We link switches to outdoor cameras and wireless access points, and the cable entries of our enclosures are full.
We need a thin shielded outdoor RJ45 patch cord with a plug at each end.

1. Volume: 300,000 cords a year, in several lengths of one design. The first length is 1.8 m.
2. Link: Category 6A, 100 ohm, 500 MHz, 10 Gbit/s, with the shield unbroken from jack to jack. Power over Ethernet puts up to 0.48 A at 57 V on each conductor. Contacts are rated 1.5 A each.
3. Cable: at most 4 mm thick, to suit our split gland inserts. It must turn within a 20 mm radius.
4. Jack: IEC 60603-7, shielded, with an opening of 11.9 x 6.8 mm and shield springs on both sides.
   - Plug body 11.68 x 6.60 mm. Eight contacts at 1.02 mm pitch, their edges 6.02 mm from the latch-side face.
   - Latch 6.1 mm wide, catching 5.89 mm behind the jack's stop, then 3.25 mm wide. The catch's edge lies 8.4 mm from the plug's contact-side face. Nothing may reach more than 2.34 mm ahead of the stop.
5. Room: plug and anything behind it at most 33 mm long and 13 mm wide. Jacks sit on 14 mm centres.
6. Handling: in and out by hand, without tools, 500 times. Releasing takes 2 to 15 N of thumb force.
7. A 50 N pull on the cable must not free the plug or break a circuit.
8. The cable sees sun and rain, from -30 to +60 °C. The plugs sit inside the enclosure. Plug plastics are V-0.
9. Price: under 3 euros ex works at 1.8 m.
10. The maker is a connector and cord firm with moulding, insert moulding, die casting, stamping, machining, soldering and assembly. It buys in cable, plating, seals, springs and hardware as usual.

# The design

**What the brief fixes**

The jack settles the outside of the plug. I am free to choose the cable, what happens inside 11.68 x 6.60 mm, and how a 50 N pull gets from the jacket to the latch without touching the wire joints. There are 600,000 plugs and 4.8 million contacts a year, so each contact must cost one press stroke and no handwork.

I measure y back toward the cable, with the jack's stop at y = 0.5, and z up from the contact side.

**A cable that fits the gland**

Four equal pairs need a circle 2.41 times one pair's width. With 32 AWG strands (0.24 mm) and 0.56 mm cores, a pair is 1.12 mm and the bundle 2.7 mm. That leaves 0.4 mm a side for foil, drain wire and jacket in a 3.5 mm cable. With 30 AWG (0.30 mm), the same impedance needs 0.70 mm cores and a 3.4 mm bundle, so the cable comes to 4.2 mm and misses the gland.

The thin copper costs heat. Seven 0.08 mm strands have about 0.49 ohm a metre, so eight cores at 0.48 A give 8 x 0.48² x 0.49 = 0.9 W a metre. How warm the cable gets in the sun at +60 °C must still be worked out. The cable is bought with FEP insulation, foil and a TPU jacket for the weather.

**Eight joints in one stroke**

Soldering would mean 4.8 million joints a year, which the price won't carry. Instead, flat blades are driven through the insulation into the strands, all eight at once.

In a single row at 1.02 mm pitch, 0.62 mm bores would leave 0.40 mm between them. I put alternate cores in two rows 1.1 mm apart. Neighbours are then 1.5 mm apart with 0.88 mm of plastic between, which also helps crosstalk. The price is two blade lengths.

Both blades are 0.46 mm phosphor bronze, stamped in a progressive die and plated with gold over nickel. Their heads stop on the comb's floor at z = 0.95, which puts the contact edges at z = 0.58, or 6.02 mm from the latch side. Three coined tangs, 0.5 mm long, run right through the core. The legs are 2.05 and 1.75 mm wide for current, and staggered front to back so that the walls between their slits fill in the mould. Barbs on the leg's ends hold the blade, so the thin walls beside it carry almost no press fit: the slit's draft nips only the long leg, by under 0.01 mm.

A moulded load bar, 8.6 x 2.5 x 2.2 mm, keeps the cores in order. Its hole pattern looks the same turned half round, which would reverse the wiring, so one corner is cut by 0.8 mm and the housing's pocket matches it.

**A latch with more length to bend**

The housing is clear V-0 polycarbonate, so the core ends can be seen. Its latch shoulders overlap the catch by 0.91 mm and must drop that far.

If the leaf sprang from the body at the stop, 5.65 mm would remain to the shoulders. Even an evenly spread bend in a 1 mm leaf would then strain it 1 x 0.91 / 5.65² = 2.9%. I allow polycarbonate 2.4% for repeated bending. So the latch starts at the nose's front wall, 2.2 mm ahead of the stop, and turns back over a trough in the body. That gives 7.35 mm from the middle of that wall, and 1.7% by the same sum. That is the least: loaded at the shoulders, as on the way in, a cantilever reaches 1.5 times that, 2.5%. Unless the wall's own give brings it under 2.4%, the leaf must change.

A heel stands 1.2 mm above the shield and lands just after the shoulders clear, so a thumb can't easily overbend the leaf. An evenly spread bend gives 2.1% there, but a thumb at the tail's end makes it about 2.5%, so the same condition holds here. The tail ends at y = 13, just over the boot's front edge. The tip moves about 0.91 x 11.6 / 4.75 = 2.2 mm to release.

**One folded piece for shield and pull**

A zinc casting could form the sleeve, but it can't be crimped on a cable and would need a separate ferrule. A brass sheet does both jobs in one stamping, which serves the price. It is C260, 0.25 mm thick and nickel plated. The flanks lie flush at 11.68 mm for the jack's springs. A dovetail locks the seam in the underside, and two tabs fold up into the housing.

A strap rises from the underside to a crimp barrel 6 mm long. The barrel closes to a hexagon 2.7 mm high inside, which squeezes the cable from 9.6 to 8.0 mm². Three teeth go through the folded-back foil into the jacket.

At 50 N the strap (4 x 0.25 mm) has 50 MPa. The neck before the barrel (1.91 x 0.25 mm) is the weakest section in plain tension, with 105 MPa.

**A boot that is never moulded on the cable**

Overmoulding would put 600,000 cable ends a year into a press and heat the thin cores. A soft tail would have only 10 mm behind the crimp within the length limit, under three cable diameters, and would leave side loads to the strap.

I choose a rigid white V-0 polycarbonate boot, moulded apart. Two prongs enter the housing's rear and hook into its windows. The strap and barrel lie on the boot, so its hooks share the pull with the shell's tabs. The cable leaves through a 3.7 mm hole with a rounded lip. It is as wide as the shield, so neighbours on 14 mm centres stay 2.3 mm apart. A shallow hollow on top makes room for the thumb.

**What the moulds ask**

Housing, load bar and boot are injection moulded. Long housing and boot faces have 0.5° of draft. The housing's comb opens to one mould half, and a slide from the rear forms the cable room, the bores and the gap under the latch. The fins between contacts stop 0.1 mm short of the underside so that they fill. The boot parts at mid height, with slides at front and rear.

**Building a cord**

1. Cut the cable and thread on boots and shells.
2. Strip it and fold foil and drain wire back over the jacket.
3. Sort the cores, thread the load bar and trim.
4. Push cores and bar home in the housing, then drive the blades.
5. Slide the shell forward, fold its tabs in and crimp the barrel.
6. Slide the boot on until it clicks.
7. Repeat at the other end and test every circuit.

**Check against the brief**

1. Lengths: met in layout. Only the cable's cut length changes. Volume: not shown. Every made piece comes from a die or a mould, but cavities and cycle times aren't worked out.
2. Link: to be tested. The pairs are untwisted for about 12 mm, within the usual 13. Shield: joined as drawn from flanks to foil; its resistance is to be tested. Current: to be tested. At 1.5 A the long blade's head, 0.46 x 0.37 mm between contact corner and leg, carries 8.8 A/mm². It is the narrowest metal between the jack's wire and the tangs.
3. Cable: met, 3.5 mm. Bend radius: to be confirmed with the cable's maker. The usual four diameters would be 14 mm.
4. Jack: met in nominal sizes. The nose stands 2.2 mm ahead of the stop, of 2.34 allowed. Tolerances are still to be added up.
5. Room: met, 29.2 mm long from nose to boot and 11.68 mm wide.
6. No tools: met. 500 matings: to be tested. Thumb force: to be tested. With a tail that reached y = 17, I estimate only 1.75 N without friction, because it would give the thumb so much leverage. So the tail ends at y = 13, which gives 1.75 x 15.6 / 11.6 = 2.35 N but leaves the thumb less to press on. The force must be measured on moulded latches, in a jack.
7. 50 N pull: to be tested. I estimate that the crimp holds 75 N and that the latch sees 54 MPa; polycarbonate yields at about 60, and nearer 50 at +60 °C. The corners of the strap's root may yield a little from 30 to 45 N. Before release, the latch must be relieved and the strap's root strengthened.
8. Temperature and weather: to be tested. V-0: not shown. The grade must be listed for it at the load bar's 0.39 mm walls, the comb's 0.46 mm fins and the 1 mm latch. Nothing seals the contact slots, so the plugs depend on the enclosure.
9. Price: not costed, which must be done before release. Pierced joints, the one-piece shield and the snap-on boot serve it.
10. Maker: met. Pieces are moulded or stamped, cable and plating bought.

One more weak spot is the boot's prongs. They bend 0.44 mm once at assembly, a strain of 1.5 x 1.1 x 0.44 / 4.5² = 3.6%, which needs a trial.

design.py (build123d, millimetres) builds the pieces and their assembly, and ends with product, the parts list, where each made piece names the folder of its shop programs.

FILE: design.py
"""Slim shielded Cat6A patch cord with an RJ45 plug at each end."""
from math import cos, radians, sin, tan

from build123d import *


# A plug's own axes: x across, y back toward the cable, z up from the contact side.
# Mating face: RJ45 (8P8C) plug to IEC 60603-7, shielded
WIDTH, HEIGHT, PITCH, CRIMP_HEIGHT = 11.68, 6.6, 1.02, 6.02
LATCH_W, TAIL_W, SHOULDER_BACK, NOSE_AHEAD = 6.1, 3.25, 5.89, 2.2
CATCH_Z = 8.4  # the edge of the jack's catch, which the shoulders stand behind
SLOT_W = 0.56
AXIS_Z = HEIGHT / 2

CABLE_D = 3.5
DRAFT, GAP = 0.5, 0.1

# Shell
SHEET, BEND_R = 0.25, 0.25
LENGTH = 12.5
FLANK_Y, ROOF_Y, FLAP_Y = 0.8, 3.9, 6.2  # front edges of the sides, the top and the underside
FLANK_Z = 5.2
RELIEF_W, RELIEF_Z = 0.6, 0.7
SEAM_X, SEAM_GAP, SEAM_R, DOVETAIL = -2.5, 0.04, 0.2, 1.2  # a dovetail locks the seam in the underside
SEAM = [(SEAM_X, FLAP_Y), (SEAM_X, 8.5), (SEAM_X + DOVETAIL, 8), (SEAM_X + DOVETAIL, 10.4), (SEAM_X, 9.9), (SEAM_X, LENGTH)]
TAB_X, TAB_W, TAB_Z = 3.6, 1.6, 1.3  # two tabs fold up into the housing
STRAP_W, STRAP_ANGLE, STRAP_Y, STRAP_END = 4, 60, 12.8, 14.4  # carries the crimp barrel
BARREL_FLAT, BARREL_H, BARREL_Y, BARREL_END = 2.2, 2.7, 15, 21
LAP, LAP_GAP = 1.6, 0.02  # one wing lies over the other
TEETH_Y, TOOTH_W, TOOTH_L, TOOTH_H = (16.6, 18.4, 20.2), 0.9, 0.7, 0.3  # lanced by the crimp's anvil, through the foil into the jacket
FOLD_R = BEND_R + SHEET / 2  # these six lie in the middle of the sheet
FLOOR_Z = AXIS_Z - CABLE_D / 2
CRIMP_Z = FLOOR_Z + (BARREL_H + SHEET) / 2
FLAT = BARREL_FLAT + SHEET * tan(radians(30))
FACET = (CRIMP_Z - FLOOR_Z) / cos(radians(30))
STRAP_RUN = (FLOOR_Z - SHEET / 2) / tan(radians(STRAP_ANGLE))
NECK_W = FLAT - 2 * FOLD_R * tan(radians(30))
OPEN_WING, OPEN_TAB = FACET + (FLAT + LAP) / 2, TAB_Z + GAP  # their lengths before the crimp

# Housing
CHIN_Y, BROW_Y = -0.2, 0.5
NOSE_Y, SHOULDER_Y = BROW_Y - NOSE_AHEAD, BROW_Y + SHOULDER_BACK  # the brow's front, beside the nose, meets the jack's stop
NOSE_Z, NOSE_TOP, NOSE_LEAD = 4.6, 8, 0.5
NOTCH_W, NOTCH_Y, NOTCH_DEPTH = 3.9, 0.7, 0.1
ROOT_Y, LATCH_ANGLE, LATCH_L, SHOULDER_LEAN = 2, 17.5, 11.6, 15
LEAF_T, LEAF_L = 1, 1.4
FOOT_R, TROUGH_Z = 0.45, 6.1  # the latch springs from the nose's front wall, over a trough in the body
HEEL_Z = 7.8  # its heel lands on the shell just after the shoulders clear the catch, so that it can't be overbent
RIB_FROM, RIB_FULL, RIB_H, TAIL_FROM, TAIL_T = 2.9, 4.1, 0.3, 7.3, 1.25
PRESSED, BEND_Y = 14, 1.4  # degrees about the middle of the bend, with the heel on the shell
MOUTH_Y, MOUTH_Z = 0.1, 2.2  # where the jack's wires enter the comb
FIN_Z, FIN_R, COMB_Z, COMB_END = 0.1, 0.7, 0.95, 3.95  # the thin fins are low and stop short of the underside, so that they fill
ROOM_W, ROOM_H, ROOM_Z, ROOM_Y, ROOM_LEAD = 8.9, 3.6, 3.1, 7, 0.25
POCKET_END = 5.8  # a funnel leads the load bar from the room into its pocket
BORE_D, BORE_Y, LEAD, ROWS_Z = 0.62, 0.5, 0.15, (2.75, 3.85)  # two staggered rows, each bore with a lead-in
WINDOW_Y, WINDOW_END = 6.9, 8.1  # the boot's hooks catch in them

# Blades and load bar
BLADE_T, HEAD_Y, HEADS_END = 0.46, 0.2, (2.95, 3.7)  # the heads rest on the comb's floor; the long blade's reaches forward from its leg
LEGS = ((0.55, 2.6), (1.85, 3.6))  # short and long blades' legs, front to back: wide for the current, staggered so that the walls between them fill
LEGS_Y, LEGS_L = [(front + back) / 2 for front, back in LEGS], [back - front for front, back in LEGS]
SLIT_W, BARB, BITE = 0.5, 0.12, 0.08  # the slit only guides the leg's faces; each barb bites into one of its ends
TANG_L, TANG_LAND = 0.5, 0.06  # the tangs are coined to a point, part the strands and run right through the core
TIPS_Z = [z + BORE_D / 2 for z in ROWS_Z]
BAR_W, BAR_H, BAR_Y, BAR_L, KEY = 8.6, 2.5, 4.3, 2.2, 0.8  # one corner is cut, so that it goes in one way only
PINS = [((k - 3.5) * PITCH, ROWS_Z[k % 2]) for k in range(8)]

# Boot
BOOT_END, BOOT_EDGE = 27.5, 0.6
SCOOP_Y, SCOOP_L, SCOOP_R, SCOOP_DEPTH = 14, 59, 36, 0.35
HOLLOW_H, HOLLOW_END, EXIT_D, EXIT_R = 3.9, 24.5, 3.7, 0.5  # room for the crimp, and a rounded way out for the cable
PRONG_X, PRONG_T, PRONG_Y, HOOK = ROOM_W / 2 - GAP, 1.1, 7.1, 0.5  # two prongs fit the housing's room and hook into its windows

# Cable: 1.8 m of it, 28 g, bought from the reel
CORE_D, FOIL_T, JACKET_Y = 0.56, 0.05, 11.5
GATHER_X, GATHER_Z = 0.28, 0.55  # how closely the cores lie in the jacket
PLUGS = [(0, 0, 0), (-105, 6, 0)]
COIL_CENTRE, COIL_START, COIL_STEP = (-51, 121.5), 30, 45
COIL = [  # radius and lift off the floor at each step, one line a turn
    (60, 0.5), (64.5, 1.5), (66, 1), (64.5, 2.5), (61, 4.5), (61, 5), (62.5, 5.5), (62, 7.5),
    (58.5, 7.5), (55.5, 9), (55.5, 9.5), (54.5, 4.5), (54.5, 1.5), (54, 0.5), (53.5, 0), (54, 0.5),
    (56, 0.5), (60, 1), (62, 1.5), (61.5, 0.5), (60.5, 0), (60.5, 0.5), (62, 1.5), (61.5, 3.5),
    (59.5, 4), (58.5, 5), (59, 7), (58.5, 7), (57.5, 6.5), (57.5, 7), (58, 7.5), (58, 8.5),
    (57, 11), (58, 13), (59, 12.5),
]
LEAD_IN = [(2.5, 62.5, 0.5), (10, 109.5, 0)]
LEAD_OUT = [(-110.5, 146.5, 8), (-114, 105.5, 6.5), (-109.5, 64, 1.5)]


def across(y):
    """The section plane at y: sketch x and y are the plug's x and z, and its normal points to the front."""
    return Plane.XZ.offset(-y)


def latch_point(along, above=0):
    """(y, z) of a point along the latch from its root, and above its top face."""
    a = radians(LATCH_ANGLE)
    return ROOT_Y + along * cos(a) - above * sin(a), NOSE_TOP + along * sin(a) + above * cos(a)


def latch_underside():
    """(y, z) of the foot, the knee, the leaf's end, the heel, the tail's start and its tip."""
    return [(NOSE_Y + LEAF_T, NOSE_TOP - LEAF_T), latch_point(0, -LEAF_T), latch_point(LEAF_L, -LEAF_T), (SHOULDER_Y, HEEL_Z),
            latch_point(TAIL_FROM, RIB_H - TAIL_T), latch_point(LATCH_L, RIB_H - LEAF_T)]


def round_corners(sketch, radius, *corners):
    """Rounds the sketch's corners that lie nearest to these points."""
    fillet([sketch.vertices().sort_by_distance(corner)[0] for corner in corners], radius)


def bar_section(y, play=0):
    """The load bar's outline, or with play its pocket's."""
    with BuildSketch(across(y)) as section:
        with Locations((0, AXIS_Z)):
            corners = Rectangle(BAR_W + 2 * play, BAR_H + 2 * play).vertices().sort_by_distance((-BAR_W, HEIGHT))
        chamfer(corners[0], KEY)
        round_corners(section, 0.2, *corners[1:])
    return section.sketch


def housing_room():
    """The room in which the cores fan out, the funnel, the load bar's pocket, eight bores, and the trough under the latch."""
    narrowing = 2 * (LENGTH - ROOM_LEAD - ROOM_Y) * tan(radians(DRAFT))
    with BuildPart() as room:
        for y, z, w, h in ((LENGTH, ROOM_Z, ROOM_W + 2 * ROOM_LEAD, ROOM_H + GAP), (LENGTH - ROOM_LEAD, ROOM_Z, ROOM_W, ROOM_H),
                           (ROOM_Y, ROOM_Z, ROOM_W - narrowing, ROOM_H - narrowing), (POCKET_END, AXIS_Z, BAR_W + 2 * GAP, BAR_H + 2 * GAP)):
            with BuildSketch(across(y)):
                with Locations((0, z)):
                    RectangleRounded(w, h, 0.2)
        loft(ruled=True)
        extrude(bar_section(POCKET_END, GAP), POCKET_END - BAR_Y)
        for radius, depth, taper in ((BORE_D / 2 + LEAD, 2 * LEAD, 30), (BORE_D / 2, BAR_Y - BORE_Y, 0)):
            with BuildSketch(across(BAR_Y)):
                with Locations(PINS):
                    Circle(radius)
            extrude(amount=depth, taper=taper)
        with BuildSketch(across(BROW_Y)):
            with Locations((0, TROUGH_Z)):
                Rectangle(LATCH_W, HEIGHT - TROUGH_Z + GAP, align=(Align.CENTER, Align.MIN))
        extrude(amount=BROW_Y - LENGTH, taper=-DRAFT)
    return room.part


def latch():
    """The nose, the wide leaf that ends in the two shoulders, and the tail."""
    foot, knee, leaf_end, heel, tail_start, tip = latch_underside()
    shoulder = Axis((*latch_point(0), 0), Vector(1, 0).rotate(Axis.Z, LATCH_ANGLE)).intersect(
        Axis((SHOULDER_Y, CATCH_Z, 0), Vector(0, 1).rotate(Axis.Z, SHOULDER_LEAN)))  # it leans, to swing up past the catch
    with BuildPart() as spring:
        with BuildSketch(Plane.YZ) as leaf:
            Polygon((NOSE_Y, NOSE_Z), (BROW_Y, NOSE_Z), (BROW_Y, TROUGH_Z), (foot[0], TROUGH_Z), foot, knee, leaf_end, heel,
                    (SHOULDER_Y, CATCH_Z), shoulder, latch_point(0), (NOSE_Y, NOSE_TOP), align=None)
            round_corners(leaf, FOOT_R, (foot[0], TROUGH_Z), foot, (NOSE_Y, NOSE_Z), (NOSE_Y, NOSE_TOP))
            round_corners(leaf, 3, knee, leaf_end, latch_point(0))
        extrude(amount=LATCH_W / 2, both=True)
        with BuildSketch(Plane.YZ) as notch:
            floor, above = NOSE_TOP - NOTCH_DEPTH, NOSE_TOP + NOTCH_DEPTH
            Polygon((NOSE_Y, floor), (NOTCH_Y, floor), (ROOT_Y, above), (NOSE_Y, above), align=None)
            round_corners(notch, 1.5, (NOTCH_Y, floor))
        extrude(amount=NOTCH_W / 2, both=True, mode=Mode.SUBTRACT)
        with BuildSketch():  # lead-in to the jack's keyway
            Polygon((LATCH_W / 2 - NOSE_LEAD, NOSE_Y), (LATCH_W / 2, NOSE_Y), (LATCH_W / 2, NOSE_Y + NOSE_LEAD), align=None)
            mirror(about=Plane.YZ)
        extrude(amount=NOSE_TOP, mode=Mode.SUBTRACT)
        with BuildSketch(Plane.YZ) as tail:
            Polygon(latch_point(RIB_FROM), heel, tail_start, tip, latch_point(LATCH_L, RIB_H), latch_point(RIB_FULL, RIB_H), align=None)
            round_corners(tail, 0.3, tip, latch_point(LATCH_L, RIB_H))
            round_corners(tail, 8, tail_start)
        extrude(amount=TAIL_W / 2, both=True)
    return spring.part


def make_housing():
    seat_w = WIDTH - 2 * SHEET - GAP
    with BuildPart() as housing:
        # brow, which stops the plug in the jack
        with BuildSketch(across(ROOF_Y)) as brow:
            with Locations((0, FLANK_Z)):
                Rectangle(WIDTH, HEIGHT - FLANK_Z, align=(Align.CENTER, Align.MIN))
            fillet(brow.vertices().group_by(Axis.Y)[-1], BEND_R + SHEET)
        extrude(amount=ROOF_Y - BROW_Y)
        fillet(housing.faces().sort_by(Axis.Y)[0].edges().sort_by(Axis.Z)[1:], 0.3)
        # chin, which carries the comb
        with BuildSketch(Plane.XY.offset(FLANK_Z)) as chin:
            with Locations((0, CHIN_Y)):
                Rectangle(WIDTH, FLANK_Y - CHIN_Y, align=(Align.CENTER, Align.MIN))
            fillet(chin.vertices().group_by(Axis.Y)[0], 0.3)
        extrude(amount=-FLANK_Z, taper=DRAFT)
        fillet(housing.faces().sort_by(Axis.Z)[0].edges().filter_by_position(Axis.Y, -1, FLANK_Y - GAP), 0.2)
        # seat for the shell
        with BuildSketch(Plane.XY.offset(FLANK_Z)):
            with Locations((0, FLANK_Y / 2)):
                Rectangle(seat_w, LENGTH - FLANK_Y / 2, align=(Align.CENTER, Align.MIN))
        extrude(amount=-FLANK_Z, taper=DRAFT)
        with Locations((0, FLAP_Y - RELIEF_W, 0)):
            Box(WIDTH, LENGTH, SHEET, align=(Align.CENTER, Align.MIN, Align.MIN), mode=Mode.SUBTRACT)
        with BuildSketch(Plane.YZ):
            fall = (LENGTH - ROOF_Y) * tan(radians(DRAFT))
            Polygon((ROOF_Y, FLANK_Z), (LENGTH, FLANK_Z), (LENGTH, HEIGHT - SHEET - fall), (ROOF_Y, HEIGHT - SHEET), align=None)
        extrude(amount=seat_w / 2, both=True)
        corners = housing.edges().filter_by_position(Axis.Y, FLAP_Y + 1, LENGTH - 1).group_by(Axis.Z)
        fillet(corners[0] + corners[-1], BEND_R)
        add(housing_room(), mode=Mode.SUBTRACT)
        add(latch())
        # comb for the jack's wires, its fins rounded in front, and a slit up to each bore
        for end, depth in ((COMB_END, COMB_Z), (MOUTH_Y, MOUTH_Z)):
            with BuildSketch():
                with Locations([(x, end) for x, _ in PINS]):
                    Rectangle(SLOT_W, end - NOSE_Y, align=(Align.CENTER, Align.MAX))
            extrude(amount=depth, taper=DRAFT, mode=Mode.SUBTRACT)
        with BuildSketch(Plane.YZ) as fins:
            back = COMB_END - GAP
            Polygon((back, 0), (back, FIN_Z), (CHIN_Y, FIN_Z), (CHIN_Y, MOUTH_Z), (NOSE_Y, MOUTH_Z), (NOSE_Y, 0), align=None)
            round_corners(fins, FIN_R, (CHIN_Y, FIN_Z))
        extrude(amount=PINS[-1][0], both=True, mode=Mode.SUBTRACT)
        for row, row_z in enumerate(ROWS_Z):
            with BuildSketch(Plane.XY.offset(COMB_Z)):
                with Locations([(x, LEGS_Y[row]) for x, _ in PINS[row::2]]):
                    Rectangle(SLIT_W, LEGS_L[row] + 2 * (BARB - BITE))
            extrude(amount=row_z - COMB_Z, taper=DRAFT, mode=Mode.SUBTRACT)
        # pockets for the shell's tabs, and windows for the boot's hooks
        with BuildSketch():
            with Locations((-TAB_X, FLAP_Y - BEND_R / 2), (TAB_X, FLAP_Y - BEND_R / 2)):
                Rectangle(TAB_W + 2 * GAP, OPEN_TAB, align=(Align.CENTER, Align.MAX))
        extrude(amount=TAB_Z + GAP, taper=DRAFT, mode=Mode.SUBTRACT)
        with BuildSketch():
            with Locations((PRONG_X - GAP, WINDOW_Y)):
                Rectangle(2, WINDOW_END - WINDOW_Y, align=Align.MIN)
            mirror(about=Plane.YZ)
        extrude(amount=ROOM_Z + ROOM_H / 2, taper=DRAFT, mode=Mode.SUBTRACT)
    return housing.part


def blade_outline(row):
    """Corners (y, z, radius) of a blade: the contact edge, and a leg with barbs and three tangs."""
    edge, end, tip, half = HEIGHT - CRIMP_HEIGHT, HEADS_END[row], TIPS_Z[row], LEGS_L[row] / 2
    root, pitch = tip - TANG_L, half - 0.15
    side = [(half, COMB_Z, 0), (half, root - 0.7, 0), (half + BARB, root - 0.7, 0), (half, root - 0.2, 0), (half, root, 0),
            (pitch, tip, 0), (pitch / 2, root - 0.1, 0.15)]
    leg = side + [(0, tip, 0)] + [(-y, z, r) for y, z, r in reversed(side)]
    return [(HEAD_Y, COMB_Z, 0), (HEAD_Y, edge, 0.3), (end, edge, 0.2), (end, COMB_Z, 0)] + [(LEGS_Y[row] + y, z, r) for y, z, r in leg]


def make_blade(row):
    corners = blade_outline(row)
    with BuildPart() as blade:
        with BuildSketch(Plane.YZ) as outline:
            Polygon(*[c[:2] for c in corners], align=None)
            for y, z, r in corners:
                if r:
                    round_corners(outline, r, (y, z))
        extrude(amount=BLADE_T / 2, both=True)
        with BuildSketch(across(0)):  # the tangs' bevels
            Polygon((TANG_LAND / 2, TIPS_Z[row]), (BLADE_T / 2, TIPS_Z[row] - TANG_L), (BLADE_T / 2, TIPS_Z[row]), align=None)
            mirror(about=Plane.YZ)
        extrude(amount=COMB_END, dir=(0, 1, 0), mode=Mode.SUBTRACT)
    return blade.part


def make_short_blade():
    return make_blade(0)


def make_long_blade():
    return make_blade(1)


def make_load_bar():
    with BuildPart() as bar:
        extrude(bar_section(BAR_Y + BAR_L), BAR_L)
        with BuildSketch(across(BAR_Y + BAR_L)):
            with Locations(PINS):
                Circle(BORE_D / 2)
        extrude(amount=BAR_L, mode=Mode.SUBTRACT)
        chamfer(bar.faces().sort_by(Axis.Y)[-1].inner_wires().edges(), LEAD)  # lead-in for the cores
    return bar.part


def folded(plane, *points):
    """The section of the shell's sheet, folded along a middle line."""
    with BuildSketch(plane) as section:
        with BuildLine():
            FilletPolyline(*points, radius=FOLD_R)
        trace(line_width=SHEET)
    return section.sketch


def make_shell(crimped=True):
    """Before the crimp, the tabs lie flat and the barrel is an open U without teeth."""
    mid = SHEET / 2
    x, top = WIDTH / 2 - mid, HEIGHT - mid
    tab_y = FLAP_Y - FOLD_R

    def wing(side, lift):
        knee, crown = (FLAT + FACET) / 2, 2 * CRIMP_Z - FLOOR_Z + lift
        tip = [(FLAT / 2 - lift * tan(radians(30)), crown), (-LAP / 2, crown)] if crimped else [(knee, CRIMP_Z + OPEN_WING)]
        return [(side * u, v) for u, v in [(FLAT / 2, FLOOR_Z), (knee, CRIMP_Z), *tip]]

    with BuildPart() as shell:
        # sleeve, with its seam
        with BuildSketch(across(LENGTH)):
            with Locations((0, AXIS_Z)):
                RectangleRounded(WIDTH, HEIGHT, BEND_R + SHEET)
                RectangleRounded(WIDTH - 2 * SHEET, HEIGHT - 2 * SHEET, BEND_R, mode=Mode.SUBTRACT)
        extrude(amount=LENGTH - FLAP_Y)
        with BuildSketch():
            with BuildLine():
                FilletPolyline(*SEAM, radius=SEAM_R)
            trace(line_width=SEAM_GAP)
        extrude(amount=SHEET, mode=Mode.SUBTRACT)
        # the top and the flanks run on to the front
        extrude(folded(across(FLAP_Y), (x, FLANK_Z), (x, top), (-x, top), (-x, FLANK_Z)), FLAP_Y - ROOF_Y, dir=(0, -1, 0))
        with BuildSketch(Plane.YZ.offset(x), Plane.YZ.offset(-x)):
            Polygon((FLANK_Y, 0), (FLAP_Y - RELIEF_W, 0), (FLAP_Y - RELIEF_W, RELIEF_Z), (FLAP_Y, RELIEF_Z),
                    (FLAP_Y, FLANK_Z), (FLANK_Y, FLANK_Z), align=None)
        extrude(amount=mid, both=True)
        for at in (-TAB_X, TAB_X):
            if crimped:
                extrude(folded(Plane.YZ.offset(at), (FLAP_Y + 1, mid), (tab_y, mid), (tab_y, TAB_Z)), TAB_W / 2, both=True)
            else:
                with Locations((at, FLAP_Y, 0)):
                    Box(TAB_W, OPEN_TAB, SHEET, align=(Align.CENTER, Align.MAX, Align.MIN))
        # strap, neck and barrel
        extrude(folded(Plane.YZ, (LENGTH, mid), (STRAP_Y, mid), (STRAP_Y + STRAP_RUN, FLOOR_Z), (STRAP_END, FLOOR_Z)), STRAP_W / 2, both=True)
        with Locations((0, STRAP_END, FLOOR_Z)):
            Box(NECK_W, BARREL_Y - STRAP_END, SHEET, align=(Align.CENTER, Align.MIN, Align.CENTER))
        extrude(folded(across(BARREL_Y), *reversed(wing(-1, 0)), *wing(1, SHEET + LAP_GAP)), BARREL_END - BARREL_Y, dir=(0, 1, 0))
        for y in TEETH_Y if crimped else ():
            with Locations((0, y, FLOOR_Z)):
                Box(TOOTH_W, TOOTH_L, SHEET, align=(Align.CENTER, Align.MAX, Align.CENTER), mode=Mode.SUBTRACT)
            with BuildSketch(Plane.YZ):
                with Locations((y, FLOOR_Z)):
                    Polygon((0, -mid), (0, mid), (-TOOTH_L, TOOTH_H + mid), (-TOOTH_L, TOOTH_H - mid), align=None)
            extrude(amount=TOOTH_W / 2, both=True)
    return shell.part

def make_boot():
    """Slid over the crimp until its hooks catch. Strap and barrel lie on it, so that it takes the cable's pull and side loads to the housing."""
    inner, catch = PRONG_X - PRONG_T, WINDOW_END - GAP
    with BuildPart() as boot:
        with BuildSketch(Plane.XY.offset(AXIS_Z)):
            with BuildLine():
                shoulder = BOOT_END - WIDTH / 2
                Polyline((-WIDTH / 2, shoulder), (-WIDTH / 2, LENGTH), (WIDTH / 2, LENGTH), (WIDTH / 2, shoulder))
                ThreePointArc((WIDTH / 2, shoulder), (0, BOOT_END), (-WIDTH / 2, shoulder))
            make_face()
        extrude(amount=HEIGHT / 2, both=True, taper=DRAFT)
        rims = boot.edges().group_by(Axis.Z)
        fillet((rims[0] + rims[-1]).filter_by(lambda e: e.center().Y > LENGTH + 1), BOOT_EDGE)
        # thumb hollow under the latch's tip
        with BuildSketch(Plane.XY.offset(HEIGHT + SCOOP_R - SCOOP_DEPTH)):
            with Locations((0, SCOOP_Y)):
                Ellipse(SCOOP_R, SCOOP_L)
            split(bisect_by=Plane.YZ)
        revolve(axis=Axis((0, 0, HEIGHT + SCOOP_R - SCOOP_DEPTH), (0, 1, 0)), mode=Mode.SUBTRACT)
        # prongs
        with BuildSketch(Plane.XY.offset(ROOM_Z)) as prong:
            Polygon((inner, LENGTH + 1), (inner, catch), (PRONG_X - 0.4, PRONG_Y), (PRONG_X, PRONG_Y), (PRONG_X + HOOK, catch - GAP),
                    (PRONG_X + HOOK, catch), (PRONG_X, catch), (PRONG_X, LENGTH), (PRONG_X + HOOK, LENGTH), (PRONG_X + HOOK, LENGTH + 1), align=None)
            round_corners(prong, 0.4, (PRONG_X, LENGTH))
            mirror(about=Plane.YZ)
        extrude(amount=ROOM_H / 2 - GAP, both=True)
        # the cable's way out, the room for the crimp, and the seat for the strap
        with BuildSketch(across(BOOT_END)):
            with Locations((0, AXIS_Z)):
                Circle(EXIT_D / 2)
        extrude(amount=BOOT_END - HOLLOW_END, mode=Mode.SUBTRACT)
        fillet([e for e in boot.edges() if abs(e.center() - Vector(0, BOOT_END, AXIS_Z)) < EXIT_D / 2 + GAP], EXIT_R)
        with BuildSketch(across(LENGTH)):
            with Locations((0, AXIS_Z)):
                Rectangle(2 * inner, HOLLOW_H)
        extrude(amount=LENGTH - HOLLOW_END, taper=DRAFT, mode=Mode.SUBTRACT)
        with BuildSketch(Plane.YZ):
            seat = STRAP_Y + SHEET / 2 * tan(radians(STRAP_ANGLE / 2))
            Polygon((LENGTH, 0), (seat, 0), (seat + AXIS_Z / tan(radians(STRAP_ANGLE)), AXIS_Z), (LENGTH, AXIS_Z), align=None)
        extrude(amount=STRAP_W / 2 + GAP, both=True, mode=Mode.SUBTRACT)
    return boot.part

def crimp_section(y):
    """The inside of the closed barrel."""
    knee = BARREL_FLAT / 2 + BARREL_H / 2 * tan(radians(30))
    with BuildSketch(across(y)) as section:
        with Locations((0, CRIMP_Z)):
            side = [(BARREL_FLAT / 2, -BARREL_H / 2), (knee, 0), (BARREL_FLAT / 2, BARREL_H / 2)]
            Polygon(*side, *[(-u, -v) for u, v in side], align=None)
        fillet(section.vertices(), BEND_R)
    return section.sketch


def make_foil():
    """The cable's foil and drain wire, folded back over the jacket for the barrel's whole length."""
    with BuildPart() as foil:
        extrude(crimp_section(BARREL_END), BARREL_END - JACKET_Y)
        offset(amount=-FOIL_T, openings=foil.faces().filter_by(Plane.XZ))
        add(make_shell(), mode=Mode.SUBTRACT)
    return foil.part


def make_jacket():
    """The jacket's end inside a plug, where the crimp has pressed it to six sides."""
    with BuildPart() as jacket:
        with BuildSketch(across(BOOT_END)):
            with Locations((0, AXIS_Z)):
                Circle(CABLE_D / 2)
        extrude(amount=BOOT_END - BARREL_END)
        extrude(crimp_section(BARREL_END), BARREL_END - JACKET_Y)
        add([make_foil(), make_shell()], mode=Mode.SUBTRACT)
    return jacket.part


def make_core(pin):
    """The end of one insulated wire, fanned out from the jacket to its bore and pierced by its blade."""
    x, z = PINS[pin - 1]
    bend = (x, BAR_Y + BAR_L + GAP, z)
    with BuildPart() as core:
        with BuildLine() as path:
            Line((x, BORE_Y, z), bend)
            Spline(bend, (x * GATHER_X, JACKET_Y, CRIMP_Z + (z - AXIS_Z) * GATHER_Z), tangents=[(0, 1, 0), (0, 1, 0)], tangent_scalars=(0.4, 0.8))
        with BuildSketch(across(BORE_Y)):
            with Locations((x, z)):
                Circle(CORE_D / 2)
        sweep(path=path.line)
        with Locations((x, 0, 0)):
            add(make_blade(ROWS_Z.index(z)), mode=Mode.SUBTRACT)
    return core.part


def cable_run():
    """Points and directions of the cable from boot to boot, through its coil."""
    coil = [Vector(*COIL_CENTRE, lift) + Vector(r, 0).rotate(Axis.Z, COIL_START + k * COIL_STEP) for k, (r, lift) in enumerate(COIL)]
    first, last = (Vector(p) + (0, BOOT_END, AXIS_Z) for p in PLUGS)
    points = [first, *(Vector(p) + (0, 0, CABLE_D / 2) for p in LEAD_IN + coil + LEAD_OUT), last]
    ways = [Vector(0, 1), *((b - a).normalized() for a, b in zip(points, points[2:])), Vector(0, -1)]
    return [["cord", list(point), list(way)] for point, way in zip(points, ways)]


if __name__ == "__main__":
    housing, shell, boot, bar = make_housing(), make_shell(), make_boot(), make_load_bar()
    short, long, jacket, foil = make_short_blade(), make_long_blade(), make_jacket(), make_foil()
    core = {pin: make_core(pin) for pin in range(1, 9)}  # T568B at both ends
    plugs = [Location(p) for p in PLUGS]
    assembly = Compound(children=[
        *[p * housing for p in plugs],  # Housing
        *[p * shell for p in plugs],  # Shell
        *[p * boot for p in plugs],  # Boot
        *[p * bar for p in plugs],  # Load bar
        *[p * Location((x, 0, 0)) * short for p in plugs for x, _ in PINS[0::2]],  # Short blade
        *[p * Location((x, 0, 0)) * long for p in plugs for x, _ in PINS[1::2]],  # Long blade
        *[p * jacket for p in plugs],  # Cable jacket
        *[p * foil for p in plugs],  # Foil
        *[p * core[1] for p in plugs],  # White-orange core
        *[p * core[2] for p in plugs],  # Orange core
        *[p * core[3] for p in plugs],  # White-green core
        *[p * core[4] for p in plugs],  # Blue core
        *[p * core[5] for p in plugs],  # White-blue core
        *[p * core[6] for p in plugs],  # Green core
        *[p * core[7] for p in plugs],  # White-brown core
        *[p * core[8] for p in plugs],  # Brown core
    ])

    CABLE = "Cat6A F/UTP outdoor cable 3.5 mm, 4 pairs 32 AWG in FEP, with foil and drain wire"
    CORES = {"White-orange core": "#f6d9bd", "Orange core": "#e07820", "White-green core": "#cfe8cf", "Blue core": "#2456b8",
             "White-blue core": "#cddcf4", "Green core": "#2c9440", "White-brown core": "#e0d0c0", "Brown core": "#70421e"}
    ENDS = (1, 2)

    def both(*names):
        return [f"{name}-{n}" for n in ENDS for name in names]

    def blades(n):
        """The blades of plug n, from pin 1 to pin 8."""
        return [f"{kind} blade-{4 * n - k}" for k in (3, 2, 1, 0) for kind in ("Short", "Long")]

    product = {
        "name": "Slim shielded outdoor RJ45 patch cord",
        "yearly": 300000,
        "pieces": {
            "Housing": {"folder": "housing", "material": "PC V0", "finish": "clear"},
            "Shell": {"folder": "shell", "material": "brass C260", "finish": "nickel", "set": True},
            "Boot": {"folder": "boot", "material": "PC V0", "finish": "white plastic"},
            "Load bar": {"folder": "load_bar", "material": "PC V0", "finish": "clear"},
            "Short blade": {"folder": "short_blade", "material": "phosphor bronze", "finish": "gold"},
            "Long blade": {"folder": "long_blade", "material": "phosphor bronze", "finish": "gold"},
            "Cable jacket": {"bought": CABLE, "material": "TPU", "finish": "white plastic"},
            "Foil": {"bought": CABLE, "material": "aluminium", "finish": "aluminium"},
            **{name: {"bought": CABLE, "material": "copper", "finish": f"{colour} plastic"} for name, colour in CORES.items()},
        },
        "bodies": {"cord": both("Housing")},
        "cables": [{"d": CABLE_D, "finish": "white plastic", "through": cable_run()}],
        "joins": [join for n in ENDS for join in (
            [f"Shell-{n}", f"Foil-{n}", "crimp"],
            [f"Shell-{n}", f"Cable jacket-{n}", "crimp"],
            [f"Shell-{n}", f"Housing-{n}", "stake"],
            [f"Boot-{n}", f"Housing-{n}", "snap"],
            *[[blade, f"Housing-{n}", "press"] for blade in blades(n)],
            *[[blade, f"{name}-{n}", "crimp"] for blade, name in zip(blades(n), CORES)])],  # the tangs pierce the core
        "limbs": [{"name": f"latch {n}", "of": f"Housing-{n}", "box": [[-LATCH_W, BEND_Y, HEIGHT + 0.2], [LATCH_W, BOOT_END, 2 * NOSE_TOP]],
                   "at": list(Vector(PLUGS[n - 1]) + (0, BEND_Y, NOSE_TOP - LEAF_T / 2)), "axis": [-1, 0, 0], "range": [0, PRESSED]} for n in ENDS],
        "stops": [{"joint": f"latch {n}", "at": PRESSED, "between": [f"latch {n}", f"Shell-{n}"]} for n in ENDS],
        "order": [
            {"put": both("Cable jacket")},
            {"put": both("Foil", *CORES), "in_place": "opened"},  # stripped, folded back and fanned out
            {"put": both("Load bar"), "from": [0, -1, 0], "travel": 10},
            {"put": both("Housing"), "from": [0, -1, 0], "travel": 15},
            {"put": blades(1) + blades(2), "from": [0, 0, -1], "travel": 6},
            {"put": both("Shell"), "from": [0, 1, 0], "travel": 30},  # boots and shells wait on the cable, threaded on first
            {"put": both("Boot"), "from": [0, 1, 0], "travel": 30},
        ],
        "show": [{"move": {f"latch {n}": angle}, "seconds": 1.5} for n in ENDS for angle in (PRESSED, 0)],
        "spec": {"mates": [["Housing-1", "RJ45 plug"], ["Housing-2", "RJ45 plug"]],
                 "swap": {"pull": [0, 1, 0], "grip": "Boot-1", "release": "latch 1", "tools": False},
                 "amps": {"Short blade-1": 1.5, "Long blade-1": 1.5},  # one RJ45 contact's rating; the thin cores hold the cord to PoE, at most 0.48 each
                 "loads": [{"on": "Cable jacket-1", "newtons": 50, "way": [0, 1, 0], "at": [0, BOOT_END, AXIS_Z]}]},  # a pull on the cable
    }
